Wedding and party hosts want a guestbook that people enjoy using. I'd like one that looks like an old rotary desk phone but records video. A guest picks up the handset, hears the host's greeting, sees themselves on a colour screen, talks to the camera and hangs up to save the clip. Between guests, people should be able to step through the clips and play them out loud. There's no phone line. Plan on 20,000 a year.

It stands indoors on a dinner table, so keep it within 250 x 250 mm and 150 mm high with the handset on, not counting the curly cord. Hosts send it on by parcel: 1.2 kg at most for the phone with its cord. The screen should be at least 75 mm across the diagonal. Guests' faces come to about 350 mm in front of the camera, with their eyes 500 mm above the table when they sit and 900 mm when they stand, and both should be well framed. The handset should feel like a proper one, so 120 to 220 g. It has to run five hours without a cable. Charging and copying files go through USB-C, at 5 V and never more than 1 A. The host must be able to change the battery with an ordinary screwdriver.

Guests will be merry. A 3 N pull on the cord shouldn't drag the phone across a smooth table, and a 30 N yank shouldn't tear the cord out. Somebody will lean on the handset with 150 N for a moment, and somebody will shove a thumb at the camera with 50 N. Sooner or later it gets knocked off a 750 mm table, and it should still work afterwards.

The designer's answer:

## What a merry guest asks of it

- **Faces.** With the lens 85 mm above the table, a seated guest's eyes are at atan(415/350) = 50° and a standing guest's at atan(815/350) = 67°.
- **Energy.** I estimate a draw of 2.4 W. Five hours take 12 Wh.
- **Grip on the table.** With rubber feet at a friction of 0.4, a 3 N pull needs 3/0.4 = 7.5 N of weight, so 0.76 kg in the body without its handset.
- **Knocks.** 150 N on the handset, 50 N at the camera, 30 N on the cord and a fall of 750 mm.

## A dial that looks up at the guest

The screen, camera and buttons go on a round 106 mm panel where the dial would be.

| Choice | Taken | Alternative | Why it loses |
|---|---|---|---|
| Face angle | 30° from the table, so the camera looks up at 60° | 60° from the table | The camera looks up at 30°, 20° to 37° below the guests' eyes |
| Screen | 3.5 inch, 73.5 x 49 mm lit | 4.3 inch, about 95 x 54 mm lit | Its 109 mm diagonal exceeds the panel |
| Framing | Camera tilts 15° each way | Fixed camera with a wider lens | It must cover another 17°, so every face gets smaller |
| Hook switch | Worked through a lever | Straight under a cradle plunger | The plunger moves 6 mm, the switch 2.5 mm |
| Staying put | Steel ballast | Rubber feet alone | (0.90 − 0.41) kg x 9.81 x 0.4 = 1.9 N |

The battery lies under the panel, the loudspeaker and ballast sit in the middle, and the main board is at the rear beside its USB-C port. The handset rests across the top, 108 mm above the table.

## Knowing that the handset is down

Two plungers stand in the cradle saddles and bear on one lever, 24 mm from its pivot. The switch sits at 8 mm, so 6 mm at the plungers becomes 2 mm there.

The return spring's rate is 79,000 x 0.35⁴ / (8 x 5.45³ x 13) = 0.07 N/mm. Squeezed by 7 mm at a 17 mm arm, it gives 0.35 N at the plungers. The switch adds 0.35 x 8/24 = 0.12 N. The handset weighs 1.4 N, so it holds them down easily.

The saddles stop the handset. Bracket stops catch the lever after another 1.2 mm of plunger travel, which is 0.4 mm at the switch. The switch has 0.7 mm to spare.

## Aiming the camera

The camera sits in a ball with two axles and a thumb tab, whose slot stops it at 15° each way. A steel leaf, 5 x 0.6 mm and about 20 mm long, is bent 0.7 mm by the tab's round back. It presses with 3 x 190,000 x 0.09 / 20.2³ x 0.7 = 4.4 N and holds the angle by friction.

The three buttons hang on thin arms of one strip, so they need no separate springs. Each cap clicks its switch after 0.5 mm of travel.

## Weight that has to stay put and survive a fall

Four 3 mm steel plates weigh 411 g. One 12 mm block would do the same, but its 3.4 mm screw holes could not be pierced. In a 750 mm fall the ballast carries 0.411 x 9.81 x 0.75 = 3.0 J. A post of the base therefore passes through each end of the stack, with a foot under it. These two feet stand 0.5 mm clear of the table, so the phone rests on its four corner feet and doesn't rock.

## A handset with some heft, and its cord

The mouldings and transducers come to about 96 g, which is too light. A 90 x 22 x 3 mm steel plate adds 46 g.

The cord's boot has a square neck that slides up a slot in the shell, and a tongue of the belly closes the slot. Its flange bears on about 44 mm², so 30 N gives 0.7 MPa.

## A battery the host can change

A 5,000 mAh pack holds 18.5 Wh. One of 3,300 mAh would just reach 12 Wh when new, with nothing for losses or ageing. A foam pad lets the pack swell by 1 mm.

The door has two M3 screws in brass inserts, because it is opened repeatedly. Base and door are flame-retardant, as they enclose the lithium pack.

## Pieces and processes

At 20,000 a year, moulds and blanking tools suit nearly every piece.

| Pieces | Material | Process | What it asks |
|---|---|---|---|
| Housing | ABS | Injection moulding, slide for the rear ports | 2.4 mm wall, 3.5° draft on the sides |
| Base, battery door | ABS V0 | Injection moulding | Cored bosses, thin ribs |
| Handset shell, belly, two caps | ABS | Injection moulding | Stepped parting; slides for cord slot and cap barbs |
| Bezel | ABS, painted | Injection moulding | Room for the coat |
| Button strip | ABS, mirror-coated | Injection moulding | A coat that bends with the arms |
| Carrier, hook bracket, camera holder and back | ABS | Injection moulding | Draft; studs long enough to stake |
| Plungers, hook lever | Acetal | Injection moulding | Running play |
| Cord boot | TPE | Moulded over the cord | Parting along its axis |
| Feet; microphone boot | Natural rubber; EPDM | Compression moulding | Thin sections |
| Ballast, handset weight | Galvanised steel | Blanking | Holes no smaller than the thickness |
| Friction spring | Stainless 301 | Blanking | Flat shape |
| Return spring | Spring steel | Coiling | Closed ends |
| Window | Acrylic | Laser cutting | Rounded corners |
| Gaskets, battery pad | Foam | Die cutting | Webs of 3 mm or more |
| Three boards | FR4 | Etched and assembled | Parts clear of screw heads |

Bought: display, camera module, pack, loudspeaker, earpiece, microphone, switches, memory card, charger chip, coiled cord with its 4P4C plug and jack, connectors, flex clip, inserts and screws.

## Building it

1. Screw the weight into the handset shell, slide in the cord boot, screw on the belly, then snap on the caps with their transducers.
2. Build the panel on the bezel and screw it into the housing from behind.
3. With the housing upside down, drop in plungers and lever, then screw on the bracket with spring and switch. Snap in the power key.
4. Set the inserts and the battery socket in the base, then fit loudspeaker, ballast, main board and jack. The 220 mm flexes let me plug them in with the housing lying beside it.
5. Close the case with six screws and push the feet over them.
6. Fit battery and door, plug in the cord and test.

## Check against the brief

| Target | Verdict |
|---|---|
| 250 x 250 x 150 mm | Met: about 202 wide over the cord boot, 205 deep over the power key, 130 high |
| 1.2 kg | Met: 1.04 kg, and under 1.1 kg with the whole coiled cord and all leads |
| Screen 75 mm | Met: 88 mm |
| Seated and standing faces | Aim met: 50° and 67°, within a range of 45° to 75°; the framing depends on the chosen module's lens and is to be tested |
| Handset 120 to 220 g | Met: 142 g |
| Five hours | To be tested: 18.5/2.4 = 7.7 h before losses, about 7 h expected |
| USB-C, 5 V, 1 A | Met: 0.48 A running plus 0.5 A charging is 0.98 A, but with the loudspeaker playing the sum could reach 1.3 A if only firmware held it down. The charger chip on the main board therefore feeds the whole phone, and a resistor sets its input limit to 0.9 A at most; charging slows while the phone is busy |
| Battery change | Met: two cross-head M3 screws, and the pack unplugs |
| 3 N cord pull | To be tested: 0.90 x 9.81 x 0.4 = 3.5 N |
| 30 N yank | To be tested: 0.7 MPa at the flange; the boot's bond and the plug's latch are unproven |
| 150 N lean | To be tested: estimated 34 MPa in the base against a yield above 40; a lasting load should stay under about 90 N |
| 50 N thumb | To be tested: the carrier is good for an estimated 46 N as a lasting load |
| 750 mm fall | To be tested |
| Clips stepped through, played out loud and copied | To be tested on a working board, with party noise: three buttons, a 1 W loudspeaker and the USB-C opening are there |

Weak spots, all still open:

- A handset put down 12 mm or more to one side can perch on the cradle's square edges and go on recording. The firmware therefore saves the clip and stops after three minutes, then sounds the loudspeaker until the handset is put right; the time has to be tried out, as it also cuts long speeches short.
- A finger on one plunger bends the lever's thin bar: 10 N x 17.8 mm / 6.3 mm³ = 28 MPa. The finger then rests on the saddle, which limits the force, but this needs a test.
- The cap hooks have sloped barbs so that the caps can be prised off; their hold needs a test.
- The case isn't watertight, and the memory card is reached only by opening it. A spilt drink can run in past the buttons, camera and plungers. I have to ask the buyer whether the phone must survive that; if so, the panel and plungers need seals.
- The insert holes and the pads on the hook board and main board must be matched to the chosen parts' data sheets.

The model doesn't have this last change yet: its insert holes and pads aren't matched to the data sheets.

design.py (build123d, millimetres) builds the pieces and their assembly, and ends with product, the parts list, where each made piece names the folder of its shop programs. Part 1 of 2:

FILE: design.py
"""Retro video guestbook phone."""
from functools import cache
from math import asin, cos, degrees, pi, radians, sin, tan

from build123d import *


# Mouldings and screws. The outline of a flat piece is (size along x, size along y, corner radius).
WALL, THIN, PLAY, RUN = 2.4, 2.0, 0.2, 0.3  # RUN is the play of a pivot
BOSS, PILOT, CLEAR, WELL, SCREW_L, LONG_L = 6.0, 2.2, 3.4, 7.0, 9.5, 19  # for 2.9 screws
SMALL_BOSS, SMALL_PILOT, SMALL_CLEAR, SMALL_L = 4.6, 1.7, 2.7, 6.5  # for 2.2 screws
PCB, FOAM, GASKET_W, SQUEEZED = 1.6, 2.0, 3.5, 0.7  # foam is squeezed to this share

# Housing; the plan sizes hold at the rim
RIM_Z, LEAN, EDGE_R, NOSE_R = 11.5, 3.5, 5, 8
HALF_W, FRONT_Y, CORNER_Y, SHOULDER_Y = 65, -59.5, -53.5, 43.5
REAR_Y = 142
TOWER_X, TOWER_FRONT, TOWER_REAR, TOWER_Z = 44.5, 54, 121.5, 98
DECK_FRONT, DECK_Z, DECK_R = 30, 79, 185
SLOPE, PANEL_Z = 30, 68
FACE_ROWS = [(-90, -2, 17), (-45, 0.4, 7.8), (0, 2.5, 5), (45, 0.4, 5.4), (90, -5, 7)]  # up the slope, crown, droop
CRADLE_X, CRADLE_Y, SADDLE_Z, CRADLE_W = 31, 84, 108, 10.4
HORN = [(17.6, SADDLE_Z), (18.8, 122), (26.2, 122)]  # side view, from the saddle's middle
HORN_FEET, HORN_ROOT_Z = (-34, 29.5), 88
OPENING_R, LUG_DEPTH = 51.5, 7.5
LUGS_Z = -LUG_DEPTH - WALL  # the face that the panel's screws bear on
LUG_UPPER, LUG_LOWER = 10.7, -11.5  # from a screw to the middle of its lug's block; the lugs end clear of the carrier
PANEL_SCREWS = [(-27, 33.5), (27, 33.5), (-33.5, -33.5), (33.5, -33.5)]
USB_X, LAMP_X, ROCKER_X, ROCKER_Z = 0, -14, 20, 45

# Base
FLOOR_Z, BASE_GAP, LIP_Z = RIM_Z + WALL, 0.15, 17.5
FOOT_D, FOOT_H, FOOT_CUP, FOOT_SEAT = 13.5, 4, 15.5, 11
PACK, PACK_T = (82, 50.5, 2), 10  # a 105080 cell with its protection board
BATTERY_PAD, PAD_T = (50, 30, 2), 6  # it gives way as the cell swells by 1
BAY_X, BAY_Y, LEAD_WELL = 6, -5, 12  # the well beside the pack takes its lead and a fingertip
BAY, BAY_Z = (PACK[0] + 1.2 + LEAD_WELL, PACK[1] + 1.5), RIM_Z + THIN
BAY_TOP, PACK_X = BAY_Z + PACK_T + PAD_T * SQUEEZED, BAY_X - LEAD_WELL / 2
DOOR, DOOR_EARS, DOOR_SCREWS = (BAY[0] + 6, BAY[1] + 6), (14, 78), [(0, -34), (0, 34)]
DOOR_SCREW_D, DOOR_SCREW_L, INSERT_D, INSERT_L = 3, 6, 4, 4  # M3 screws in brass heat-set inserts
INSERT_FLOOR = BAY_Z + INSERT_L + 1.5  # the hole has room for the melt
LINK, LINK_AT, LINK_Z = (9.5, 6, 16), (BAY_X + (BAY[0] - LEAD_WELL) / 2, BAY_Y + 12), BAY_TOP - 7  # the pack's plug in its socket
SPEAKER_Y, SPEAKER_D, SPEAKER_H = 59, 40, 8
SPEAKER_Z = FLOOR_Z + FOAM * SQUEEZED
BALLAST, BALLAST_T, BALLAST_PLATES, BALLAST_Y = (116, 40, 4), 3, 4, 53  # it also holds the loudspeaker down
BALLAST_X, POST_HOLE = 44, 12  # at each end a post of the base passes through it, between two screws
BALLAST_Z, BALLAST_SCREWS = SPEAKER_Z + SPEAKER_H, [(x, y) for x in (-BALLAST_X, BALLAST_X) for y in (-13, 13)]
BALLAST_TOP, BALLAST_POSTS = BALLAST_Z + BALLAST_PLATES * BALLAST_T, [(-BALLAST_X, 0), (BALLAST_X, 0)]
POST_X, POST_Z = 49, 61
POSTS = [(s * x, y, z) for x, y, z in ((POST_X, -44.5, 25.5), (POST_X, 128, POST_Z), (BALLAST_X, BALLAST_Y, POST_Z))
         for s in (-1, 1)]  # feet, and where base meets housing
FOOT_LIFTS = [0.5 if y == BALLAST_Y else 0 for x, y, z in POSTS]  # the middle feet catch the ballast in a fall, and clear the table so that nothing rocks
CLIP, FLEX_L = (38, 14, 6), 220  # the flexes reach while the housing lies beside the base
JACK_Y, JACK, PLUG = 19, (15, 11.2, 12.5), (13, 7.6, 6.6)  # 4P4C modular jack and plug
JACK_X, JACK_Z = 1 - HALF_W, FLOOR_Z + JACK[2] / 2
MAIN, MAIN_Y, MAIN_Z = (82, 56, 2), 110, 20
MAIN_SCREWS = [(-36, -23), (36, -23), (-22, 23), (22, 23)]
HEADERS = {"handset": (-34, -8), "speaker": (-35, 14), "buttons": (-27, -23), "hook": (35.5, -12), "battery": (36, 16.5), "power": (35.5, 1),
           "display": (-7.8, -22), "camera": (6, -22)}
CARD, CARD_AT = (11, 15, 0.8), (22.5, -8.5)  # microSD
CHARGER, CHARGER_AT = (3, 3, 0.9), (10, MAIN_Y + 12)  # between the USB-C port and the battery's header

# Panel: x across, y up the slope, z out of the bezel's back
BEZEL_R, BEZEL_FLAT_R, BEZEL_T, BEZEL_EDGE = 53, 46, 2.6, 1.7
LIT, MARGIN = (73.5, 49), 0.5
SCREEN = (LIT[0] + 2 * MARGIN, LIT[1] + 2 * MARGIN)
WINDOW, WINDOW_T, DISPLAY, DISPLAY_T = (79, 54, 3), 1.5, (83, 55, 1), 2.5
DISPLAY_X, TAIL_W, TAIL_X, DISPLAY_PLAY = 2, 18, 26, 0.15  # the driver's ledge and the tail lie right of the lit area
GASKET, GASKET_HOLE = (SCREEN[0] + 6, SCREEN[1] + 6, 1), (*SCREEN, 0.5)
DISPLAY_Z = -FOAM * SQUEEZED - DISPLAY_T
LENS_Y, LENS_D, BALL_R, BALL_FRONT, BALL_BACK = 38.2, 10, 9.2, 5.3, -2.5
SENSOR, SENSOR_FRONT, SENSOR_BACK, SENSOR_TAIL = 10.5, 2, -1.7, 7
SLOT_X, SLOT, TILT, TAB_TOP = 11.3, (2.6, 10.8), 15, 7.4
AXLE_D, AXLE_ENDS, SADDLES_X, KEEPER_H = 4, (-13.6, 15.8), (-11.8, 14), 1
AXLE_Z = BEZEL_T - BALL_FRONT
CARRIER_EARS = (94, 30.6, 2.8)
CARRIER_SCREWS = [(x0 + s * x, y) for s in (-1, 1) for x0, x, y in ((DISPLAY_X, 44.2, -12.5), (DISPLAY_X, 44.2, 12.5), (0, 18.5, LENS_Y))]
CARRIER_Z = AXLE_Z - AXLE_D / 2 - RUN - KEEPER_H
LEAF, LEAF_T, LEAF_PRELOAD, LEAF_Y, LEAF_STUDS = (5, 36, 1), 0.6, 0.7, 23.5, [(0, -15), (0, -5.5)]
BUTTON_D, BUTTON_PITCH, BUTTON_Y, BUTTON_TOP = 10.2, 14.4, -33.4, 4
BUTTONS_X = (-BUTTON_PITCH, 0, BUTTON_PITCH)
ARM_W, ARM_T, BAR_Y, BAR_W, PIN_D, STAKE_D = 2.2, 1.2, -47.5, 2, 1.8, 1.8
STAKES = [(x * BUTTON_PITCH / 2, BAR_Y + BAR_W) for x in (-1, 1)]
TACT_H, TACT_BODY, TACT_GAP, TACT_TRAVEL = 5, 3.5, 0.25, 0.25
KEY_BOARD, KEY_SCREWS, KEY_WIRES, WIRE_PITCH = (54, 13, 3), [(-23.5, 0), (23.5, 0)], (0, -4.6), 2.5
KEY_Y, KEY_Z = BUTTON_Y - 2.5, -ARM_T - TACT_GAP - TACT_H

# Hook switch: x and y from the lever's pivot
STROKE, PLUNGER_D, FLANGE_D, FLANGE_T, SLEEVE_Z = 6, 6, 8.5, 1.5, 94
LEVER_L, LEVER_W, ROD_D, SWITCH_ARM, SPRING_ARM, PIP = 24, 26.4, 4, 8, 17, 2.5
PLUNGER_Z = SLEEVE_Z - STROKE - FLANGE_T
PIVOT_Y, PIVOT_Z = CRADLE_Y + LEVER_L, PLUNGER_Z - ROD_D / 2
SPRING_D, SPRING_WIRE, SPRING_COILS, SPRING_L, SPRING_FREE = 5.8, 0.35, 13, 13, 20
BRACKET_TOP, BRACKET_FLOOR = -ROD_D / 2 - PLAY, -WALL / 2 - SPRING_L
BRACKET, BRACKET_Y, BRACKET_SCREWS = (51, 25.6), -8.5, [(-20, -7), (20, -7)]
SPRING_BORE, STOP_ARM = SPRING_D - 2 * SPRING_WIRE, 20  # the lever meets the bracket's stops this far from its pivot
HOOK_BOARD, HOOK_Y, HOOK_SCREWS, HOOK_WIRES = (24, 16, 1), -4.5, [(-8.5, -1), (8.5, -1)], (0, 4.5)
HOOK_BODY, HOOK_PRESSED, HOOK_TRAVEL, HOOK_SPARE = 4.5, 6, 2.5, 0.7  # the spare travel is left with the handset down
HOOK_Z = -PIP - HOOK_PRESSED

# Handset: z from its belly
SKIN, GRIP_TOP, GRIP_ARC = 2.2, 22, 300
GRIP_ROWS = [(-22, 17.1, 92, 99.5), (24, 16.3, 85, 88)]  # z, half width, x of the end's corners, x of its middle
BELLY_R, NECK_X, NECK_R = 30, 43.6, 8
SEAM_X, SEAM_Z, SEAM_R, SEAM_GAP = 49.8, 7.5, 15.5, 0.1
CUP_X, CUP_Z, CUP_TILT, CUP_R = 72.5, -19, 15, 28.5
CUP_FLAT = CUP_R - SKIN - 1.1  # where the belly's floor ends in a cup
CUP_ROWS = [(0, CUP_R, 0, 13), (9, 26.1, -1.1, 18), (18, 22.5, -2.3, 27), (25, 18.4, -3.7, 38), (29.5, 13.6, -5, 52)]  # height, radius, shift, lean
CAP_H, CAP_FACE_R, CAP_CHAMFER, CAP_GAP = 14, 26.8, 0.5, 0.2
CAP_FLOOR = THIN - CAP_H
CATCH_W, CATCH_Y, BARB, BARB_Z, CAP_PEG_Y, EAR_WIRES_Y = 8, 20.2, 0.8, THIN + 0.5, 24.1, -11
EAR_D, MIC_D, MIC_H, MIC_BOOT_D, MIC_LIP = 30, 9.7, 4.5, 13, 1
EAR_Z = CAP_FLOOR + FOAM * SQUEEZED
GRIP_SCREWS = [(s * x, s * y, z) for s in (-1, 1) for x, y, z in ((59, 0, 4.5), (83, -7.5, -1))]
WEIGHT, WEIGHT_T, WEIGHT_Z, WEIGHT_SCREWS = (90, 22, 3), 3, 8.5, [(-20, 0), (20, 0)]
CORD_D, CORD_X, CORD_Z, BOOT_D, BOOT_L = 3.6, -94.2, -4, 7.2, 8
BOOT_NECK, BOOT_TAIL, JACKET_END = 5.4, WALL + 4, -84  # the neck is square, so that it can't turn
BOOT_FLANGE, PORT_W, PORT_L = 9, BOOT_D + 0.3, 26  # the boot slides up a slot from the cup's rim, with its flange behind the wall
TONGUE_Z, TONGUE_WALL = CORD_Z - BOOT_NECK / 2, 1.5  # the belly's hollow tongue closes that slot
CORD_OUT = CORD_X - BOOT_L - 3

# Coiled cord
COIL_R, COIL_TURNS = 5, 73.75  # it is wound on a rod and heat-set
COIL_PATH = [(-121, 82, 78), (-124, 68, 62), (-129, 52, 46), (-134, 34, 32), (-140, 12, 20), (-144, -10, 10), (-143, -34, 7), (-134, -60, 7), (-122, -72, 7),
             (-109, -74, 7), (-97, -66, 7), (-91, -46, 7), (-89, -18, 10), (-87, -3, 15), (-81, 9, 21), (-77, 18, 18)]

PANEL = Location((0, 0, PANEL_Z), (SLOPE, 0, 0))
EYE = PANEL * Pos(0, LENS_Y, AXLE_Z)
PIVOT = Pos(0, PIVOT_Y, PIVOT_Z)
HANDSET = Pos(0, CRADLE_Y, SADDLE_Z)
CUPS = [Rot(0, 0, a) * Location((CUP_X, 0, CUP_Z), (0, CUP_TILT, 0)) for a in (0, 180)]
EAR, MOUTH = [HANDSET * cup for cup in CUPS]
PORT = Location((CORD_X, 0, CORD_Z), (0, -90, 0))
ROCKER = Location((ROCKER_X, REAR_Y - (ROCKER_Z - RIM_Z) * tan(radians(LEAN)), ROCKER_Z), (LEAN - 90, 0, 0))
SOCKET = Pos(0, MAIN_Y, MAIN_Z + PCB) * Pos(CARD_AT)
FLIP = Rot(180, 0, 0)
ON = (Align.CENTER, Align.CENTER, Align.MIN)


def peg(d, root, tip, taper=0.6):
    """A drafted pin, boss or hole along z, d across at its tip."""
    h = abs(tip - root)
    return Solid.make_cone(d / 2 + h * tan(radians(taper)), d / 2, h, Plane((0, 0, root), (1, 0, 0), (0, 0, tip - root)))


def pad(w, l, root, tip, r=0, taper=1):
    """A drafted block or pocket along z, w x l at its tip, with corners of radius r."""
    wires = []
    for z, grow in ((root, abs(tip - root) * tan(radians(taper))), (tip, 0)):
        face = Face.make_rect(w + 2 * grow, l + 2 * grow, Plane.XY.offset(z))
        wires.append((face.fillet_2d(r + grow, face.vertices()) if r else face).outer_wire())
    return Solid.make_loft(wires, ruled=True)


def rod(d, x0, x1):
    """A pin along x with rounded ends."""
    pin = Solid.make_cylinder(d / 2, x1 - x0, Plane.YZ.offset(x0))
    return pin.fillet(0.8, pin.edges().filter_by(GeomType.CIRCLE))


def bearing_slot(d, length):
    """A U-shaped seat for a pin along x, open toward -z."""
    return Solid.make_cylinder(d / 2, length, Plane.YZ.offset(-length / 2)) + pad(length + 1, d, -d, 0)


def stud(grip, staked):
    """A stud toward -z through a piece of thickness grip, as moulded or with its heat-staked head."""
    return peg(STAKE_D, 0, -grip) + peg(2.8, -grip, -grip - 0.9, 18) if staked else peg(STAKE_D, 0, -grip - 2.6)


def cut(shape):
    add(shape, mode=Mode.SUBTRACT)


def keep(shape):
    add(shape, mode=Mode.INTERSECT)


def mirrored(points):
    return [*points, *[(-x, y) for x, y in reversed(points)]]


def plate(w, l, r, t, holes=(), d=CLEAR):
    """A flat piece with round corners and holes."""
    with BuildPart() as flat:
        with BuildSketch():
            RectangleRounded(w, l, r)
            for hole in holes:
                with Locations(hole):
                    Circle(d / 2, mode=Mode.SUBTRACT)
        extrude(amount=t)
    return flat.part


# Body

@cache
def body_form(t):
    """The housing as a solid, t under its skin."""
    z0, grow = RIM_Z - t, t * tan(radians(LEAN)) - t
    rim = Plane.XY.offset(z0)
    with BuildPart() as over_face:
        for y, crown, droop in FACE_ROWS:
            with BuildSketch(Plane(PANEL * Location((0, y, crown - t), (90, 0, 0)))):
                with BuildLine():
                    ThreePointArc((-70, -droop), (0, 0), (70, -droop))
                    Polyline(*mirrored([(70, -droop), (70, 90)]))
                make_face()
        loft()
    with BuildPart() as deck:
        with BuildSketch(rim), Locations((0, (DECK_FRONT + REAR_Y) / 2)):
            Rectangle(2 * (HALF_W + grow), REAR_Y - DECK_FRONT + 2 * grow)
        extrude(amount=TOWER_Z - z0)
        draft(deck.faces().filter_by(Plane.XY, reverse=True), rim, LEAN)
        with Locations((0, 0, DECK_Z - DECK_R)):
            Cylinder(DECK_R - t, 3 * REAR_Y, rotation=(90, 0, 0), mode=Mode.INTERSECT)
        fillet([e for e in deck.edges() if e.center().Z > z0 + 1 and e.center().Y > TOWER_FRONT], EDGE_R - t)
    with BuildPart() as body:
        with BuildSketch(rim):
            with BuildLine():
                Polyline(*mirrored([(HALF_W, CORNER_Y), (HALF_W, SHOULDER_Y), (TOWER_X, TOWER_FRONT), (TOWER_X, TOWER_REAR)]))
                ThreePointArc((-HALF_W, CORNER_Y), (0, FRONT_Y), (HALF_W, CORNER_Y))
            make_face()
            if t:
                offset(amount=grow, kind=Kind.INTERSECTION)
        extrude(amount=TOWER_Z - t - z0)
        draft(body.faces().filter_by(Plane.XY, reverse=True), rim, LEAN)
        cut(over_face.part)

        def edges_where(test):
            return [e for e in body.edges() if e.center().Z > z0 + 1 and test(abs(e.center().X), e.center().Y, e.center().Z)]
        fillet(edges_where(lambda x, y, z: x < 1 and y < 0), NOSE_R - t)  # nose
        if not t:
            fillet(edges_where(lambda x, y, z: x < 1 and 0 < y < CRADLE_Y), NOSE_R)  # brow
        fillet(edges_where(lambda x, y, z: x > 55 and y > DECK_FRONT), NOSE_R - t)  # shoulders
        fillet(edges_where(lambda x, y, z: x > 55 and y < 0 or x > 20 and z > DECK_Z or y > PIVOT_Y), EDGE_R - t)  # face and tower
        add(deck.part)
    return body.part


@cache
def cradle_form(t):
    """One cradle support with its two horns as a solid, t under its skin."""
    with BuildPart() as cradle:
        with BuildSketch(Plane.YZ) as side:
            Polygon((HORN_FEET[1], HORN_ROOT_Z), *mirrored(HORN[::-1]), (HORN_FEET[0], HORN_ROOT_Z), align=None)
            fillet(side.vertices().group_by(Axis.Y)[-1], 3.5)
            fillet(side.vertices().group_by(Axis.Y)[1], 7)
            if t:
                offset(amount=-t, kind=Kind.INTERSECTION)
        extrude(amount=CRADLE_W, both=True)
        keep(pad(CRADLE_W - 2 * t, 90, HORN_ROOT_Z - 1, HORN[-1][1] + 1, taper=3))
        if not t:
            fillet([e for e in cradle.edges() if abs(e.center().X) > 1 and e.center().Z > HORN_ROOT_Z + 1], 1)
    return cradle.part


def panel_well(r, top, depth, at=(0, 0)):
    """An upright, drafted well under a circle of the panel."""
    return Solid.make_loft([Wire.make_circle(r + z * 0.06, Plane(PANEL * Pos(at) * Pos(0, z * tan(radians(SLOPE)), z))) for z in (top, -depth)], ruled=True)


def panel_opening():
    """The round opening down to the lugs, with a notch for the display's corner."""
    return panel_well(OPENING_R, 1, LUG_DEPTH) + panel_well(6, 1, LUG_DEPTH - 1, (39, 25.5))


def lug_holes():
    """Square holes in line with the panel's screws, so that each head bears all round on the lug's flat back."""
    return [PANEL * Pos(x, y, LUGS_Z) * pad(CLEAR, CLEAR, WALL + 1, 0, 0.5, 0) for x, y in PANEL_SCREWS]


def rear_ports():
    """Openings for a USB-C plug's 12.35 x 6.5 overmould and the lamp, and a 21 x 15 rocker's cut-out for walls of 2 to 3."""
    def through(x, z, shape):
        return Location((x, REAR_Y, z), (-90, 0, 0)) * shape
    z = MAIN_Z + PCB
    return [through(USB_X, z + 1.6, pad(13, 7.2, 2, -4, 1)), through(LAMP_X, z + 2, peg(3, 2, -4)), through(ROCKER_X, ROCKER_Z, pad(19.8, 13.2, 2, -5.5, taper=0.6))]


def jack_notch():
    return Pos(JACK_X, JACK_Y) * pad(10, JACK[1] + 2 * PLAY, RIM_Z - 1, FLOOR_Z + JACK[2] + PLAY)


@cache
def closed_housing():
    """The housing before its panel opening and ports are cut."""
    ceiling = TOWER_Z - WALL / 2
    with BuildPart() as lugs:
        for x, y in PANEL_SCREWS:
            with Locations((PANEL * Pos(x, y, -LUG_DEPTH - WALL / 2)).position + (0, LUG_UPPER if y > 0 else LUG_LOWER, 0)):
                add(pad(9, 30, 25, -15))
        keep(panel_well(OPENING_R + WALL, -1.8, LUG_DEPTH + WALL))
    with BuildPart() as posts:
        with Locations(*POSTS):
            add(peg(BOSS, 16, 0) - peg(PILOT, 0, 8.5))
        keep(body_form(WALL / 2))
    with BuildPart() as housing:
        add(body_form(0))
        with Locations((-CRADLE_X, CRADLE_Y), (CRADLE_X, CRADLE_Y)):
            add(cradle_form(0))
        with Locations(PANEL):  # flat seat of the bezel
            add(peg(2 * BEZEL_R, -1.7, 0, 45))
            Cylinder(BEZEL_R + 1, 5, align=ON, mode=Mode.SUBTRACT)
        cut(body_form(WALL))
        with Locations((-CRADLE_X, CRADLE_Y), (CRADLE_X, CRADLE_Y)):  # plunger sleeves
            cut(cradle_form(WALL))
            add(pad(9.4, 9, SADDLE_Z - 1, SLEEVE_Z, taper=0.6))
            cut(peg(PLUNGER_D + 2 * PLAY + 0.1, SLEEVE_Z - 1, SADDLE_Z + 1))
        add(lugs.part)
        cut(lug_holes())
        with Locations(PIVOT):  # lever bearings and bracket bosses
            with GridLocations(LEVER_W + THIN + 4 * PLAY, 0, 2, 1):
                add(pad(THIN, 8, ceiling - PIVOT_Z, BRACKET_TOP, taper=0.6) - bearing_slot(ROD_D + RUN, 4))
            with Locations(*BRACKET_SCREWS):
                add(peg(BOSS, ceiling - PIVOT_Z, BRACKET_TOP))
                cut(peg(PILOT, BRACKET_TOP, TOWER_Z - WALL - PIVOT_Z, 0.5))
        add(posts.part)
        cut(jack_notch())
    return housing.part


def make_housing():
    with BuildPart() as housing:
        add(closed_housing())
        cut(panel_opening())
        cut(rear_ports())
    return housing.part


def base_form(t, z0, z1, taper):
    """The housing's plan from z0 to z1, t inside its rim."""
    with BuildPart() as form:
        with BuildSketch(Plane.XY.offset(z0)) as plan:
            with BuildLine():
                Polyline(*mirrored([(HALF_W, CORNER_Y), (HALF_W, REAR_Y)]))
                ThreePointArc((-HALF_W, CORNER_Y), (0, FRONT_Y), (HALF_W, CORNER_Y))
            make_face()
            offset(amount=-t, kind=Kind.INTERSECTION)
            fillet(plan.vertices(), EDGE_R + 1 - t)
        extrude(amount=z1 - z0, taper=taper)
    return form.part

def door_form(grow, z0, z1):
    return pad(DOOR[0] + 2 * grow, DOOR[1] + 2 * grow, z0, z1, 3 + grow) + pad(DOOR_EARS[0] + 2 * grow, DOOR_EARS[1] + 2 * grow, z0, z1, 3 + grow)

def base_hollows():
    """All that opens to the underside: battery bay, door rebate, foot seats and screw wells."""
    with BuildPart() as hollows:
        with Locations((BAY_X, BAY_Y)):
            add(pad(*BAY, BAY_Z, BAY_TOP, 1))
            with Locations((BAY[0] / 2 - LEAD_WELL + 0.8, 0)), GridLocations(0, BAY[1], 1, 2):  # ribs that keep the pack out of the well
                cut(pad(1.3, 14, BAY_TOP, BAY_Z, taper=0.6))
            add(door_form(PLAY, RIM_Z, BAY_Z))
            add(pad(DOOR[0] + 2, 12, RIM_Z, BAY_Z - 0.5, 0.5))  # nail notches
            with Locations(*DOOR_SCREWS):
                add(peg(INSERT_D, BAY_Z, INSERT_FLOOR, 0.5))
        with Locations(LINK_AT):  # cut-out for the battery's socket
            add(pad(LINK[0] + PLAY, LINK[1] + PLAY, BAY_TOP, BAY_TOP + THIN))
        for (x, y, z), lift in zip(POSTS, FOOT_LIFTS):
            with Locations((x, y)):
                add([peg(FOOT_SEAT, FOOT_H + lift, RIM_Z), peg(WELL, RIM_Z, z - WALL), peg(CLEAR, z - WALL, z)])
    return hollows.part


def make_base():
    with BuildPart() as base:
        add(base_form(WALL + BASE_GAP, RIM_Z, LIP_Z, LEAN))
        cut(base_form(WALL + THIN, FLOOR_Z, LIP_Z + 1, -1))
        for (x, y, z), lift in zip(POSTS, FOOT_LIFTS):
            with Locations((x, y)):
                add([peg(FOOT_CUP, RIM_Z, FOOT_H + lift, 6), peg(WELL + 3.4, FLOOR_Z, z)])
        with Locations((BAY_X, BAY_Y)):  # battery bay
            add(door_form(PLAY + THIN, FLOOR_Z, BAY_Z + THIN))
            add(pad(BAY[0] + 2 * THIN, BAY[1] + 2 * THIN, FLOOR_Z, BAY_TOP + THIN, 3))
            with Locations(*DOOR_SCREWS):
                add(peg(2 * INSERT_D, FLOOR_Z, INSERT_FLOOR + 1.5))
        with Locations((0, SPEAKER_Y)):  # loudspeaker ring and slots
            add(peg(SPEAKER_D + 3.2, FLOOR_Z, LIP_Z) - peg(SPEAKER_D + 2 * PLAY, LIP_Z, FLOOR_Z))
            for x, length in mirrored([(2.5, 28), (7.5, 24), (12.5, 14)]):
                cut(Pos(x, 0) * pad(2, length, FLOOR_Z, RIM_Z, 0.9, 3))
        with Locations((0, BALLAST_Y)), Locations(*BALLAST_SCREWS):  # bosses under the ballast, whose ribs run into the middle posts
            add([peg(BOSS, FLOOR_Z, BALLAST_Z), pad(16, 1.3, FLOOR_Z, BALLAST_Z, taper=0.6), pad(1.3, 16, FLOOR_Z, BALLAST_Z, taper=0.6)])
            cut(peg(PILOT, BALLAST_Z, FLOOR_Z))
        with Locations((0, BALLAST_Y)), Locations(*BALLAST_POSTS):  # ribs that set the ballast straight over the middle feet
            add(pad(20, 1.3, FLOOR_Z, BALLAST_Z, taper=0.6))
        with Locations((0, MAIN_Y)), Locations(*MAIN_SCREWS):
            add(peg(SMALL_BOSS, FLOOR_Z, MAIN_Z) - peg(SMALL_PILOT, MAIN_Z, FLOOR_Z))
        with Locations((JACK_X, JACK_Y)):  # jack pocket and the tongue under it
            cut(pad(10, JACK[1] + 2 * PLAY, LIP_Z, FLOOR_Z))
            add(Pos(1.2, 0) * pad(4, JACK[1] + PLAY, RIM_Z, FLOOR_Z))
            add(Pos(JACK[0] - 2.5, 0) * pad(8.4, JACK[1] + 3.4, FLOOR_Z, JACK_Z + 3, 1))
            cut(Pos(JACK[0] - 4, 0) * pad(8 + PLAY, JACK[1] + PLAY, JACK_Z + 3, FLOOR_Z))
        cut(base_hollows())
    return base.part


def make_battery_door():
    with BuildPart() as door:
        add(door_form(0, 0, THIN))
        with Locations(*DOOR_SCREWS):
            cut(peg(CLEAR, THIN, 0))
    return door.part


def make_foot():
    with BuildPart() as foot:
        Cylinder(FOOT_D / 2, FOOT_H, align=ON)
        fillet(foot.edges().sort_by(Axis.Z)[0], 1.2)
        add(peg(FOOT_SEAT + 0.4, FOOT_H, FOOT_H + 6))  # plug
        chamfer(foot.edges().sort_by(Axis.Z)[-1], 0.6)
        with Locations((0, 0, FOOT_H + 2), (0, 0, FOOT_H + 4)):  # gripping rings
            Torus(FOOT_SEAT / 2 - 0.3, 0.8)
        cut(peg(5.5, FOOT_H + 6, 3, 2))
    return foot.part


def make_battery_pad():
    return plate(*BATTERY_PAD, PAD_T)


def make_ballast():
    with BuildPart() as ballast:
        add(plate(*BALLAST, BALLAST_T, BALLAST_SCREWS))
        with Locations(*BALLAST_POSTS):
            Hole(POST_HOLE / 2)
    return ballast.part


def sound_gasket(d):
    with BuildPart() as gasket:
        Cylinder(d / 2, FOAM, align=ON)
        Hole(d / 2 - GASKET_W)
    return gasket.part


def make_speaker_gasket():
    return sound_gasket(SPEAKER_D)


def make_main_board():
    return plate(*MAIN, PCB, MAIN_SCREWS, SMALL_CLEAR)


# Hook switch

def plunger_core():
    return peg(2.8, 0, SADDLE_Z - PLUNGER_Z - THIN)


def make_plunger():
    with BuildPart() as plunger:
        add(peg(PLUNGER_D, FLANGE_T, SADDLE_Z - PLUNGER_Z, 0.5))
        fillet(plunger.edges().sort_by(Axis.Z)[-1], 2)
        add(peg(FLANGE_D, 0, FLANGE_T))
        cut(plunger_core())
    return plunger.part


def spring_peg(root, tip):
    """A pointed, cross-shaped peg that finds the return spring's end."""
    return peg(2.4, root, tip, 22) & (pad(SPRING_D, 1.2, root, tip) + pad(1.2, SPRING_D, root, tip))


def make_hook_lever():
    with BuildPart() as lever:
        with Locations((0, -LEVER_L / 2)):
            Box(LEVER_W, LEVER_L, WALL)
        add(rod(ROD_D, -LEVER_W / 2 - 3.4, LEVER_W / 2 + 3.4))
        with Locations((0, -LEVER_L)):
            add(rod(ROD_D, -CRADLE_X - 4, CRADLE_X + 4))
        with Locations((0, -SPRING_ARM)):
            add(spring_peg(-WALL / 2, -WALL / 2 - 3))
        with Locations((0, -SWITCH_ARM, 1.5 - PIP)):
            Sphere(1.5)
    return lever.part


def bracket_trough():
    return Pos(0, BRACKET_Y) * pad(LEVER_W + 2 * PLAY, BRACKET[1] + 6, BRACKET_TOP, BRACKET_FLOOR, taper=3)


def make_hook_bracket():
    with BuildPart() as bracket:
        with Locations((0, BRACKET_Y)):
            add(pad(*BRACKET, BRACKET_TOP, BRACKET_TOP - THIN, 2))
            add(pad(LEVER_W + PLAY + 2 * THIN, BRACKET[1] - 1.4, BRACKET_TOP - THIN, BRACKET_FLOOR - THIN, taper=3))
        cut(bracket_trough())
        with Locations(*BRACKET_SCREWS):  # collars find the housing's bosses before the spring meets the lever
            add(peg(BOSS + 3, BRACKET_TOP, BRACKET_TOP + 7) - peg(BOSS + RUN, BRACKET_TOP + 7, BRACKET_TOP, 3))
            cut(peg(CLEAR, BRACKET_TOP - THIN, BRACKET_TOP))
        with Locations((0, 0.8 - STOP_ARM)), GridLocations(LEVER_W - 1, 0, 2, 1):  # stops that spare the switch
            add(pad(5, 1.6, BRACKET_FLOOR, BRACKET_TOP, taper=0.6))
        with Locations((0, -SPRING_ARM, BRACKET_FLOOR)):  # its foot grips the spring's end coil
            add(peg(SPRING_BORE + PLAY, 0, 1) & (pad(SPRING_D, 1.2, 0, 1) + pad(1.2, SPRING_D, 0, 1)))
            add(spring_peg(1, 4.5))
        with Locations((0, HOOK_Y)), Locations(*HOOK_SCREWS):
            add(peg(SMALL_BOSS, BRACKET_FLOOR, HOOK_Z - PCB))
            cut(peg(SMALL_PILOT, HOOK_Z - PCB, BRACKET_FLOOR - THIN))
    return bracket.part


def make_return_spring():
    with BuildPart() as spring:
        Cylinder(SPRING_D / 2, SPRING_L, align=ON)
        Hole(SPRING_BORE / 2)
    return spring.part


def make_hook_board():
    return plate(*HOOK_BOARD, PCB, HOOK_SCREWS, SMALL_CLEAR)


# Panel

def bezel_pockets():
    """What is sunk in from the back: button holes, window rebate, ball socket, tab slot and pilot holes."""
    with BuildPart() as pockets:
        with Locations(*[(x, BUTTON_Y) for x in BUTTONS_X]):
            add(peg(BUTTON_D + 2 * PLAY, 0, BEZEL_T, 1))
        add(pad(WINDOW[0] + 2 * PLAY, WINDOW[1] + 2 * PLAY, 0, WINDOW_T, WINDOW[2]))
        with Locations((0, LENS_Y)):
            add(Pos(0, 0, AXLE_Z) * Solid.make_sphere(BALL_R + RUN) & pad(30, 30, 0, BEZEL_T))
            add(Pos(SLOT_X, 0) * pad(*SLOT, 0, BEZEL_T))
        with Locations(*PANEL_SCREWS):
            add(peg(PILOT, -LUG_DEPTH, 0.6))
        with Locations(*CARRIER_SCREWS):
            add(peg(SMALL_PILOT, CARRIER_Z, 0.5))
        with Locations((0, KEY_Y)), Locations(*KEY_SCREWS):
            add(peg(SMALL_PILOT, KEY_Z, 0.5))
    return pockets.part


def make_bezel(staked=True):
    with BuildPart() as bezel:
        with BuildSketch(Plane.XZ) as section:
            Polygon((0, 0), (BEZEL_R, 0), (BEZEL_R - 0.05, BEZEL_EDGE), (BEZEL_FLAT_R, BEZEL_T), (0, BEZEL_T), align=None)
            chamfer(section.vertices().sort_by(Axis.X)[-2], 0.4)
        revolve(axis=Axis.Z)
        cut(pad(*SCREEN, BEZEL_T, WINDOW_T, taper=3))
        with Locations(*PANEL_SCREWS):
            add(peg(BOSS, 0, -LUG_DEPTH))
        with Locations(*CARRIER_SCREWS):
            add(peg(SMALL_BOSS, 0, CARRIER_Z))
        with Locations((0, KEY_Y)), Locations(*KEY_SCREWS):
            add(peg(SMALL_BOSS, 0, KEY_Z))
        with Locations(*[(x, LENS_Y, AXLE_Z) for x in SADDLES_X]):
            add(pad(1.6, 12, -AXLE_Z, -AXLE_D / 2) - Pos(0, 0, -RUN / 2) * bearing_slot(AXLE_D + RUN, 4))
        with Locations(*STAKES):
            add(stud(ARM_T, staked))
        cut(bezel_pockets())
    return bezel.part


def make_window():
    return plate(*WINDOW, WINDOW_T)


def make_screen_gasket():
    with BuildPart() as gasket:
        add(plate(*GASKET, FOAM))
        cut(plate(*GASKET_HOLE, FOAM))
    return gasket.part


def make_carrier(staked=True):
    """The front face of its plate lies at z = 0."""
    rim, fence_x, fence_y = DISPLAY_Z - CARRIER_Z, DISPLAY[0] / 2 + DISPLAY_PLAY + 0.6, DISPLAY[1] / 2 + DISPLAY_PLAY + 0.6
    fences = [*[Pos(x, y) for x, y in mirrored([(17, fence_y), (24, -fence_y)])],
              *[Pos(DISPLAY_X + x, y) * Rot(0, 0, 90) for x, y in mirrored([(fence_x, 18.8), (fence_x, -18.8)])]]
    with BuildPart() as carrier:
        with BuildSketch():
            with Locations((DISPLAY_X, 0)):
                RectangleRounded(*DISPLAY[:2], 4)
                RectangleRounded(*CARRIER_EARS)
            with Locations(*fences):
                Rectangle(6.4, 1.5)
            with Locations((0, LENS_Y - 7)):
                RectangleRounded(43, 25, 3)
            with Locations((1.6, LENS_Y + 2)):  # for the camera's ball and wheel
                RectangleRounded(2 * BALL_R + 4.2, 2 * BALL_R + 5, 5, mode=Mode.SUBTRACT)
            with Locations((TAIL_X, 0)):  # for the display's tail
                SlotOverall(TAIL_W + 6, 5, 90, mode=Mode.SUBTRACT)
            with Locations(*CARRIER_SCREWS):
                Circle(SMALL_CLEAR / 2, mode=Mode.SUBTRACT)
        extrude(amount=-THIN)
        with Locations((DISPLAY_X, 0)):  # the rim under the display is open where the tail folds round
            add(pad(DISPLAY[0] - 2.6, DISPLAY[1] - 2.6, 0, rim, 3) - pad(DISPLAY[0] - 5.6, DISPLAY[1] - 5.6, rim, 0, 1.5)
                - Pos(DISPLAY[0] / 2, 0) * pad(10, TAIL_W + 3, rim, 0))
        with Locations(*fences):  # they place the display
            add(pad(6, 1.2, 0, rim + 1.7, taper=0.6))
        with Locations(*[(x, LENS_Y) for x in SADDLES_X]):  # keepers that close the camera's saddles
            add(pad(1.6, AXLE_D, 0, KEEPER_H))
        with Locations((SLOT_X, LEAF_Y, -THIN)), Locations(*LEAF_STUDS):
            add(stud(LEAF_T, staked))
    return carrier.part


def button_hollows():
    """The caps are cored out round the pins that press the switches."""
    return [Pos(x, BUTTON_Y) * (peg(BUTTON_D - 2.5, -ARM_T, BUTTON_TOP - 1.4, 1) - peg(PIN_D, BUTTON_TOP, -ARM_T)) for x in BUTTONS_X]


def make_button_strip():
    with BuildPart() as strip:
        with BuildSketch():
            with Locations((0, BAR_Y)):
                RectangleRounded(2 * BUTTON_PITCH + ARM_W, BAR_W, 0.5)
            with Locations(*[(x, (BAR_Y + BUTTON_Y) / 2) for x in BUTTONS_X]):
                Rectangle(ARM_W, BUTTON_Y - BAR_Y)
            with Locations(*[(x, BUTTON_Y) for x in BUTTONS_X]):  # corners behind the bezel keep each cap in and level
                RectangleRounded(BUTTON_D - 0.6, BUTTON_D - 0.6, 1)
            with Locations(*STAKES):
                RectangleRounded(4, 4.4, 1)
                Circle((STAKE_D + PLAY) / 2, mode=Mode.SUBTRACT)
        extrude(amount=-ARM_T)
        with Locations(*[(x, BUTTON_Y) for x in BUTTONS_X]):
            add(peg(BUTTON_D - 0.1, -ARM_T, BUTTON_TOP, 1))
        cut(button_hollows())
        fillet(strip.edges().group_by(Axis.Z)[-1], 1)
    return strip.part


def make_button_board():
    return plate(*KEY_BOARD, PCB, KEY_SCREWS, SMALL_CLEAR)


def sensor_pocket():
    """With room at one side for the tail's bend, so that the module fits one way only."""
    return pad(SENSOR + PLAY, SENSOR + PLAY, BALL_BACK, SENSOR_FRONT) + Pos(0, -SENSOR / 2) * pad(SENSOR_TAIL + 1.4, 2.8, BALL_BACK, SENSOR_BACK + 1, 0.5)


def make_camera_holder():
    half = SLOT[1] / 2 * cos(radians(TILT)) - BALL_FRONT * sin(radians(TILT))  # the tab meets the slot's ends at full tilt
    with BuildPart() as tab:
        with BuildSketch(Plane.YZ) as side:
            Polygon(*mirrored([(half - 0.5, -TAB_TOP), (half + 0.08, 0), (half - 0.01, TAB_TOP - 0.7), (2, TAB_TOP)]), align=None)
            fillet(side.vertices().group_by(Axis.Y)[-1], 3)
            with Locations((0, TAB_TOP / 2)):  # its back is a wheel for the friction spring
                SlotCenterToCenter(TAB_TOP, 2 * (AXLE_Z - CARRIER_Z + THIN + LEAF_PRELOAD), 90, mode=Mode.INTERSECT)
        extrude(amount=SLOT[0], both=True)
        keep(pad(SLOT[0] - 0.6, 20, 0, TAB_TOP, taper=0.6) + pad(SLOT[0] - 0.6, 20, 0, -TAB_TOP, taper=0.6))
    with BuildPart() as holder:
        Sphere(BALL_R, rotation=(0, 0, 90))
        keep(pad(30, 30, BALL_BACK, BALL_FRONT))
        add(rod(AXLE_D, *AXLE_ENDS))
        add(Pos(SLOT_X, 0) * tab.part)
        cut(sensor_pocket())
        cut(peg(LENS_D + PLAY, BALL_FRONT, SENSOR_FRONT, 1))
    return holder.part


def make_camera_back():
    with BuildPart() as back:
        add(peg(2 * BALL_R - 2, BALL_BACK, BALL_BACK - 1.5, 2))
        add(pad(SENSOR, SENSOR, BALL_BACK, SENSOR_BACK))
        with Locations((0, -BALL_R)):  # the tail lies in an open notch
            cut([pad(SENSOR_TAIL + 1, 9, z, BALL_BACK, 0.5, 3) for z in (BALL_BACK - 1.5, SENSOR_BACK)])
    return back.part


def make_friction_spring():
    """Fitted, it is bent by the preload under the camera's wheel; it is drawn flat."""
    return plate(*LEAF, LEAF_T, LEAF_STUDS, STAKE_D + PLAY)


# Handset

def cup_edge(x, z=0):
    return (CUPS[0] * Pos(x, 0, z)).position


def under_rims(z=0):
    """All that lies under the planes of both cup rims, raised by z."""
    with BuildPart() as wedge:
        with BuildSketch(Plane.XZ):
            Polygon(*mirrored([(p.X, p.Z) for p in (cup_edge(45, z), cup_edge(-40, z))]), align=None)
        extrude(amount=80, both=True)
    return wedge.part


@cache
def handset_form(t):
    """The handset without its caps as a solid, t under its skin."""
    with BuildPart() as arch:
        with BuildLine(Plane.XZ) as belly:
            FilletPolyline(*mirrored([(NECK_X + 1.5 + t, -30 + t), (NECK_X + t, t)]), radius=NECK_R + t)
        path = belly.wire()
        with BuildSketch(Plane(path @ 0, (0, -1, 0), path % 0)):
            with BuildLine():
                arc = CenterArc((0, BELLY_R - t), BELLY_R - t, 230, 80)
                Polyline(arc @ 1, ((arc @ 1).X, -8 - t), ((arc @ 0).X, -8 - t), arc @ 0)
            make_face()
        sweep(path=path)
    with BuildPart() as cup:
        for z, r, shift, lean in CUP_ROWS:
            with BuildSketch(Plane.XY.offset(z - t * sin(radians(lean)))), Locations((shift, 0)):
                Circle(r - t * cos(radians(lean)))
        loft()
    with BuildPart() as handset:
        for z, half, corner, end in GRIP_ROWS:
            with BuildSketch(Plane.XY.offset(z)) as plan:
                with BuildLine():
                    for s in (-1, 1):
                        ThreePointArc((s * (corner - t), t - half), (s * (end - t), 0), (s * (corner - t), half - t))
                        Line((t - corner, s * (half - t)), (corner - t, s * (half - t)))
                make_face()
                fillet(plan.vertices(), 4 - t)
        loft(ruled=True)
        keep(Solid.make_sphere(GRIP_ARC - t, Plane((0, 0, GRIP_TOP - GRIP_ARC), (0, 0, -1), (0, 1, 0))))  # crowned back
        fillet(handset.faces().sort_by(Axis.Z)[-1].edges(), 3 - t)
        cut(arch.part)
        cut(pad(2 * NECK_X - 7, 60, -30, -3.5, taper=0))
        fillet([e for e in handset.edges() if abs(e.center().Y) > 10 and abs(e.center().X) < 60 and -21 < e.center().Z < 10], 3 - t)
        cut(under_rims(-t / 10))
        with Locations(*CUPS):
            add(cup.part)
    return handset.part


def seam_form(gap=0):
    """All that lies under the seam between shell and belly."""
    with BuildPart() as form:
        with BuildSketch(Plane.XZ) as side:
            Polygon(*mirrored([(SEAM_X + 2 - gap, SEAM_Z - 40), (SEAM_X - gap, SEAM_Z)]), align=None)
            fillet(side.vertices().group_by(Axis.Y)[-1], SEAM_R)
        extrude(amount=80, both=True)
    return form.part


def cord_port():
    """The cord boot's flat seat, the notch for its neck and the room for the belly's tongue, all open down to the cup's rim."""
    seat = pad(PORT_L + PORT_W, PORT_W, 12, 0, BOOT_D / 2, 3)
    notch = pad(PORT_L + BOOT_NECK, BOOT_NECK, 0, -WALL - 0.5, 1, 0.6)
    room = pad(PORT_L - BOOT_NECK + 2 * PLAY, PORT_W, 0, -WALL - 0.5, taper=0)
    return PORT * Pos(-PORT_L / 2, 0) * (seat + notch + room)


def tongue_form(t):
    """The belly's tongue, t inside its flanks and back; the handset's skin bounds it outside."""
    return Pos(CORD_X + WALL - 6, 0) * pad(12 - 2 * t, BOOT_D - 2 * t, CORD_Z - PORT_L, TONGUE_Z - (WALL if t else 0), taper=0.6)

def make_handset_shell():
    with BuildPart() as inside:
        with Locations(*GRIP_SCREWS):
            add(peg(BOSS, 14, 0) - peg(PILOT, 0, 9))
        with Locations((0, 0, WEIGHT_Z + WEIGHT_T)), Locations(*WEIGHT_SCREWS):
            add(peg(BOSS, 14, 0) - peg(PILOT, 0, 8))
        with Locations((CORD_X + WALL - 3, 0, CORD_Z)):
            add(pad(6, BOOT_FLANGE + 3, 6, -4.5, taper=0.6))
        keep(handset_form(SKIN / 2))
    with BuildPart() as shell:
        add(handset_form(0))
        cut(handset_form(SKIN))
        cut(seam_form())
        add(inside.part)
        cut(cord_port())
    return shell.part


def belly_wells():
    """The screw wells and the tongue's hollow, under the caps."""
    wells = [Pos(x, y) * (peg(WELL, CUP_Z - 8, z - WALL) + peg(CLEAR, z - WALL, z)) for x, y, z in GRIP_SCREWS]
    return [*wells, tongue_form(TONGUE_WALL) & handset_form(SKIN)]


def make_handset_belly():
    with BuildPart() as belly:
        add(handset_form(0))
        keep(seam_form(SEAM_GAP))
        cut(handset_form(SKIN) - under_rims(THIN))
        with Locations(*CUPS):  # floors of the cups
            add(peg(2 * (CUP_R - SKIN) - 2.6, 0, THIN, 22))
        keep(pad(2 * cup_edge(CUP_FLAT).X, 80, -30, SEAM_Z + 1, taper=0))  # flats that leave room for the gate's scar
        for x, y, z in GRIP_SCREWS:
            add(Pos(x, y) * peg(WELL + 3, CUP_Z - 8, z) - under_rims(1))
        for s in (-1, 1):  # lips inside the shell
            add(Pos(0, s * 13.5) * pad(56, 1.2, 4.2, SEAM_Z + 2) & handset_form(SKIN / 2))
            add(Pos(0, s * 14) * pad(56, 2, 4.2, SEAM_Z) & handset_form(SKIN / 2))
        add((tongue_form(0) & handset_form(0)) - PORT * peg(PORT_W, 12, 0, 3))  # it shuts the cord boot in
        cut(belly_wells())
        for cup in CUPS:
            for s in (-1, 1):  # pegs that centre the cap, and windows for its hooks
                add(Pos((cup * Pos(0, s * CAP_PEG_Y)).position) * peg(4, 1, -2.5) & under_rims())
                cut(Pos((cup * Pos(0, s * (CATCH_Y - 1.4), THIN / 2)).position) * pad(CATCH_W + 0.4, 2.9, 4, -3))
            cut([Pos((cup * Pos(0, y)).position) * peg(5, 4, -2) for y in (0, EAR_WIRES_Y)])  # wire holes
    return belly.part


def cap_room():
    """A cap's inside, to the middle of its wall."""
    return peg(2 * CAP_FACE_R - THIN, 0, CAP_FLOOR, 7)


def cap(seat_d, rings):
    """A cap with a seat for its transducer, two snap hooks and rings of sound holes (radius, count)."""
    with BuildPart() as hook:  # the barb's back slopes, so that the cap can be prised off at the seam
        with BuildSketch(Plane.YZ), Locations((CATCH_Y, 0)):
            Polygon((-1.4, CAP_FLOOR), (BARB + 0.2, CAP_FLOOR), (BARB + 0.05, -CAP_GAP), (0, -CAP_GAP), (0, THIN), (BARB, BARB_Z), (BARB, BARB_Z + 0.3),
                    (-0.4, THIN + 2.9), (-1.2, THIN + 2.9), align=None)
        extrude(amount=CATCH_W, both=True)
        keep(pad(CATCH_W, 60, CAP_FLOOR, THIN + 3, taper=0.6))
    with BuildPart() as cover:
        with Locations((0, 0, -CAP_H)):
            Cone(CAP_FACE_R, CUP_R, CAP_H - CAP_GAP, align=ON)
        fillet(cover.edges().sort_by(Axis.Z)[0], 4.5)
        offset(amount=-THIN, openings=cover.faces().sort_by(Axis.Z)[-1])
        chamfer(cover.edges().filter_by(GeomType.CIRCLE).sort_by(SortBy.RADIUS)[-1], CAP_CHAMFER)
        add(peg(seat_d + 2.4, CAP_FLOOR, CAP_FLOOR + 4) - peg(seat_d, CAP_FLOOR + 4, CAP_FLOOR))
        with PolarLocations(0, 2):
            add(hook.part)
        for radius, count in rings:
            with PolarLocations(radius, count):
                cut(peg(2, -CAP_H, CAP_FLOOR, 3))
    return cover.part


def make_ear_cap():
    return cap(EAR_D + 2 * PLAY, [(0, 1), (5, 6)])


def make_mouth_cap():
    return cap(MIC_BOOT_D, [(0, 1), (3.6, 4), (10.5, 12), (14.5, 18)])


def make_ear_gasket():
    return sound_gasket(EAR_D)


def make_microphone_boot():
    """It is stretched over the capsule, and its lip keeps that off the cap."""
    height = 0.5 - CAP_FLOOR
    with BuildPart() as boot:
        add(peg(MIC_BOOT_D - 0.2, height, 0))
        chamfer(boot.edges().sort_by(Axis.Z)[0], 0.6)
        cut([peg(MIC_D - 1.5, 0, MIC_LIP), peg(MIC_D - 0.5, MIC_LIP, MIC_LIP + MIC_H, 0.1), peg(7.5, height, MIC_LIP + MIC_H)])
    return boot.part


def make_cord_end():
    """The straight end of the coiled cord, along x from the handset's wall."""
    return Solid.make_cylinder(CORD_D / 2, JACKET_END - CORD_OUT, Plane.YZ.offset(CORD_OUT - CORD_X))


def make_cord_boot():
    """Along -x, from the handset's wall outward. It is moulded onto the cord's jacket."""
    with BuildPart() as boot:
        with BuildSketch(Plane((0, 0, 0), (0, 1, 0), (0, 0, 1))):
            r = BOOT_D / 2
            Polygon((0, 0), (r, 0), (r - 0.1, BOOT_L / 2), (r - 0.8, BOOT_L), (0, BOOT_L), align=None)
            with Locations((r - 0.1, BOOT_L - 4), (r - 0.4, BOOT_L - 1.8)):
                Rectangle(1.4, 0.8, mode=Mode.SUBTRACT)
        revolve(axis=Axis.X)
        with Locations(Rot(0, 90, 0)):  # neck and flange
            add([pad(BOOT_NECK, BOOT_NECK, 0, WALL + PLAY, 1, 0), pad(BOOT_FLANGE, BOOT_FLANGE, WALL + PLAY, BOOT_TAIL, 3, 0)])
        cut(make_cord_end())
    return boot.part


def make_handset_weight():
    return plate(*WEIGHT, WEIGHT_T, WEIGHT_SCREWS)


# Bought parts

def make_screw(d, length, head, height):
    with BuildPart() as screw:
        with BuildSketch(Plane.XZ):
            Polygon((0, -length), (0.1 * d, -length), (d / 2, 0.8 * d - length), (d / 2, 0), (head / 2, 0), (head / 2, 0.58 * height), (head / 3, height), (0, height), align=None)
        revolve(axis=Axis.Z)
        with Locations((0, 0, height)), PolarLocations(0, 2, angular_range=180):
            Box(d, d / 4, height, mode=Mode.SUBTRACT)
    return screw.part


def make_door_screw():
    with BuildPart() as screw:
        Cylinder(DOOR_SCREW_D / 2, DOOR_SCREW_L, rotation=(180, 0, 0), align=ON)
        chamfer(screw.edges().sort_by(Axis.Z)[0], 0.35)
        Cylinder(2.8, 2.4, align=ON)
        fillet(screw.edges().sort_by(Axis.Z)[-1], 1.3)
        with Locations((0, 0, 2.4)), PolarLocations(0, 2, angular_range=180):
            Box(DOOR_SCREW_D, DOOR_SCREW_D / 4, 2.4, mode=Mode.SUBTRACT)
    return screw.part


def make_insert():
    """At the size of its hole; the knurl that melts into the boss is left off."""
    with BuildPart() as insert:
        Cylinder(INSERT_D / 2, INSERT_L, rotation=(180, 0, 0), align=ON)
        Hole(DOOR_SCREW_D / 2)
    return insert.part


def make_transducer(d, height):
    """A loudspeaker or earpiece, face down."""
    with BuildPart() as unit:
        with BuildSketch(Plane.XZ):
            Polygon((0, 1), (d / 2 - GASKET_W, 1), (d / 2 - GASKET_W, 0), (d / 2, 0), (d / 2, 2.5), (d / 4, height - 3), (d / 4, height), (0, height), align=None)
        revolve(axis=Axis.Z)
    return unit.part


def make_camera_module():
    with BuildPart() as camera:
        with Locations((0, 0, SENSOR_BACK)):
            Box(SENSOR, SENSOR, SENSOR_FRONT - SENSOR_BACK, align=ON)
            Cylinder(LENS_D / 2, BALL_FRONT - 0.3 - SENSOR_BACK, align=ON)
        cut(peg(3, BALL_FRONT, BALL_FRONT - 1.3, 63))
        with Locations((0, 0, BALL_FRONT - 3.2)):
            Sphere(2.4)
        with BuildSketch(Plane.YZ), Locations((-SENSOR / 2, SENSOR_BACK)):  # root of the tail
            Polygon((0, 0.3), (-0.9, 0.3), (-0.9, -3), (-0.6, -3), (-0.6, 0), (0, 0), align=None)
        extrude(amount=SENSOR_TAIL / 2, both=True)
    return camera.part


def make_display():
    """About the middle of its lit area."""
    with BuildPart() as display:
        with Locations((DISPLAY_X, 0)):
            add(plate(*DISPLAY, DISPLAY_T))
        edge = DISPLAY_X + DISPLAY[0] / 2 + 0.6
        with BuildSketch(Plane.XZ):  # the tail, folded round the edge
            Polygon((TAIL_X - 1, -0.3), (edge, -0.3), (edge, 1.6), (TAIL_X - 1, 1.6), align=None)
        extrude(amount=TAIL_W / 2, both=True)
    return display.part


def make_battery_connector():
    """The socket is snapped into the bay's roof, with the pack's plug in it from below."""
    with BuildPart() as link:
        with Locations((0, 0, LINK_Z - BAY_TOP)):
            Box(*LINK, align=ON)
        with Locations((0, 0, -1)):  # flange
            Box(LINK[0], LINK[1] + 3, 1, align=ON)
        with BuildSketch(Plane.YZ):  # latches
            Polygon(*mirrored([(LINK[1] / 2 + 0.6, THIN + 0.05), (LINK[1] / 2 - 0.1, THIN + 5)]), align=None)
        extrude(amount=2, both=True)
    return link.part


def make_flex_clip():
    with BuildPart() as clip:
        Box(*CLIP, align=ON)
        with Locations((0, 0, CLIP[2] / 2)):
            Box(CLIP[0] - 4, CLIP[1], CLIP[2] / 2, mode=Mode.SUBTRACT)
    return clip.part


def make_switch(height):
    with BuildPart() as switch:
        Box(6, 6, height, align=ON)
        with Locations((0, 0, 0.5)):
            Cylinder(1.8, height, align=ON, mode=Mode.SUBTRACT)
    return switch.part


def make_stem(top, travel):
    with BuildPart() as stem:
        with Locations((0, 0, 0.5 + travel)):
            Cylinder(1.75, top - 0.5 - travel, align=ON)
    return stem.part


def make_card_socket():
    """The card is laid in from above; the hinged lid that clips it down is left off."""
    with BuildPart() as socket:
        Box(13.6, 14.5, 1.9, align=ON)
        with Locations((0, -1, 0.6)):
            Box(CARD[0] + 0.1, CARD[1], 2, align=ON, mode=Mode.SUBTRACT)
    return socket.part


def make_rocker():
    with BuildPart() as rocker:
        Box(21, 15, 2, align=ON)
        with BuildSketch(Plane.XZ):
            Polygon((-8, 2), (8, 2), (8, 5), (-8, 3), align=None)
        extrude(amount=5, both=True)
        with Locations((0, 0, -11)):
            Box(19, 12.7, 11, align=ON)
        with BuildSketch(Plane.XZ):  # latches
            Polygon(*mirrored([(9.4, -7), (10.4, -WALL - 0.05)]), align=None)
        extrude(amount=2, both=True)
        with Locations((-3.5, 0, -17), (3.5, 0, -17)):
            Box(0.8, 4.8, 6, align=ON)
    return rocker.part


def make_plug(grow=0):
    """Along x, from the jack's mouth; the latch's release tab is left off."""
    with BuildPart() as plug:
        with Locations((PLUG[0] / 2 - 3, 0)):
            Box(*[size + 2 * grow for size in PLUG])
        with BuildSketch(Plane.XZ), Locations((2 - grow, -PLUG[2] / 2)):  # latch
            Polygon((0, 0), (0, -0.7 - grow), (5 + 10 * grow, 0), align=None)
        extrude(amount=1.5 + grow, both=True)
    return plug.part


def make_jack():
    with BuildPart() as jack:
        with Locations((JACK[0] / 2, 0)):
            Box(*JACK)
        with Locations((4.7, 0)):
            Box(1.6, JACK[1] + 3, JACK[2])
        with Locations((JACK[0] - 4, 0, JACK[2] / 2)):  # lead outlet
            Box(6, 6, 2, align=ON)
        cut(make_plug(0.1))
    return jack.part


# Wiring

def spot(place, x=0, y=0, z=0):
    return list((place * Pos(x, y, z)).position)


def way(place, x=0, y=0, z=1):
    return list((place * Pos(x, y, z)).position - place.position)
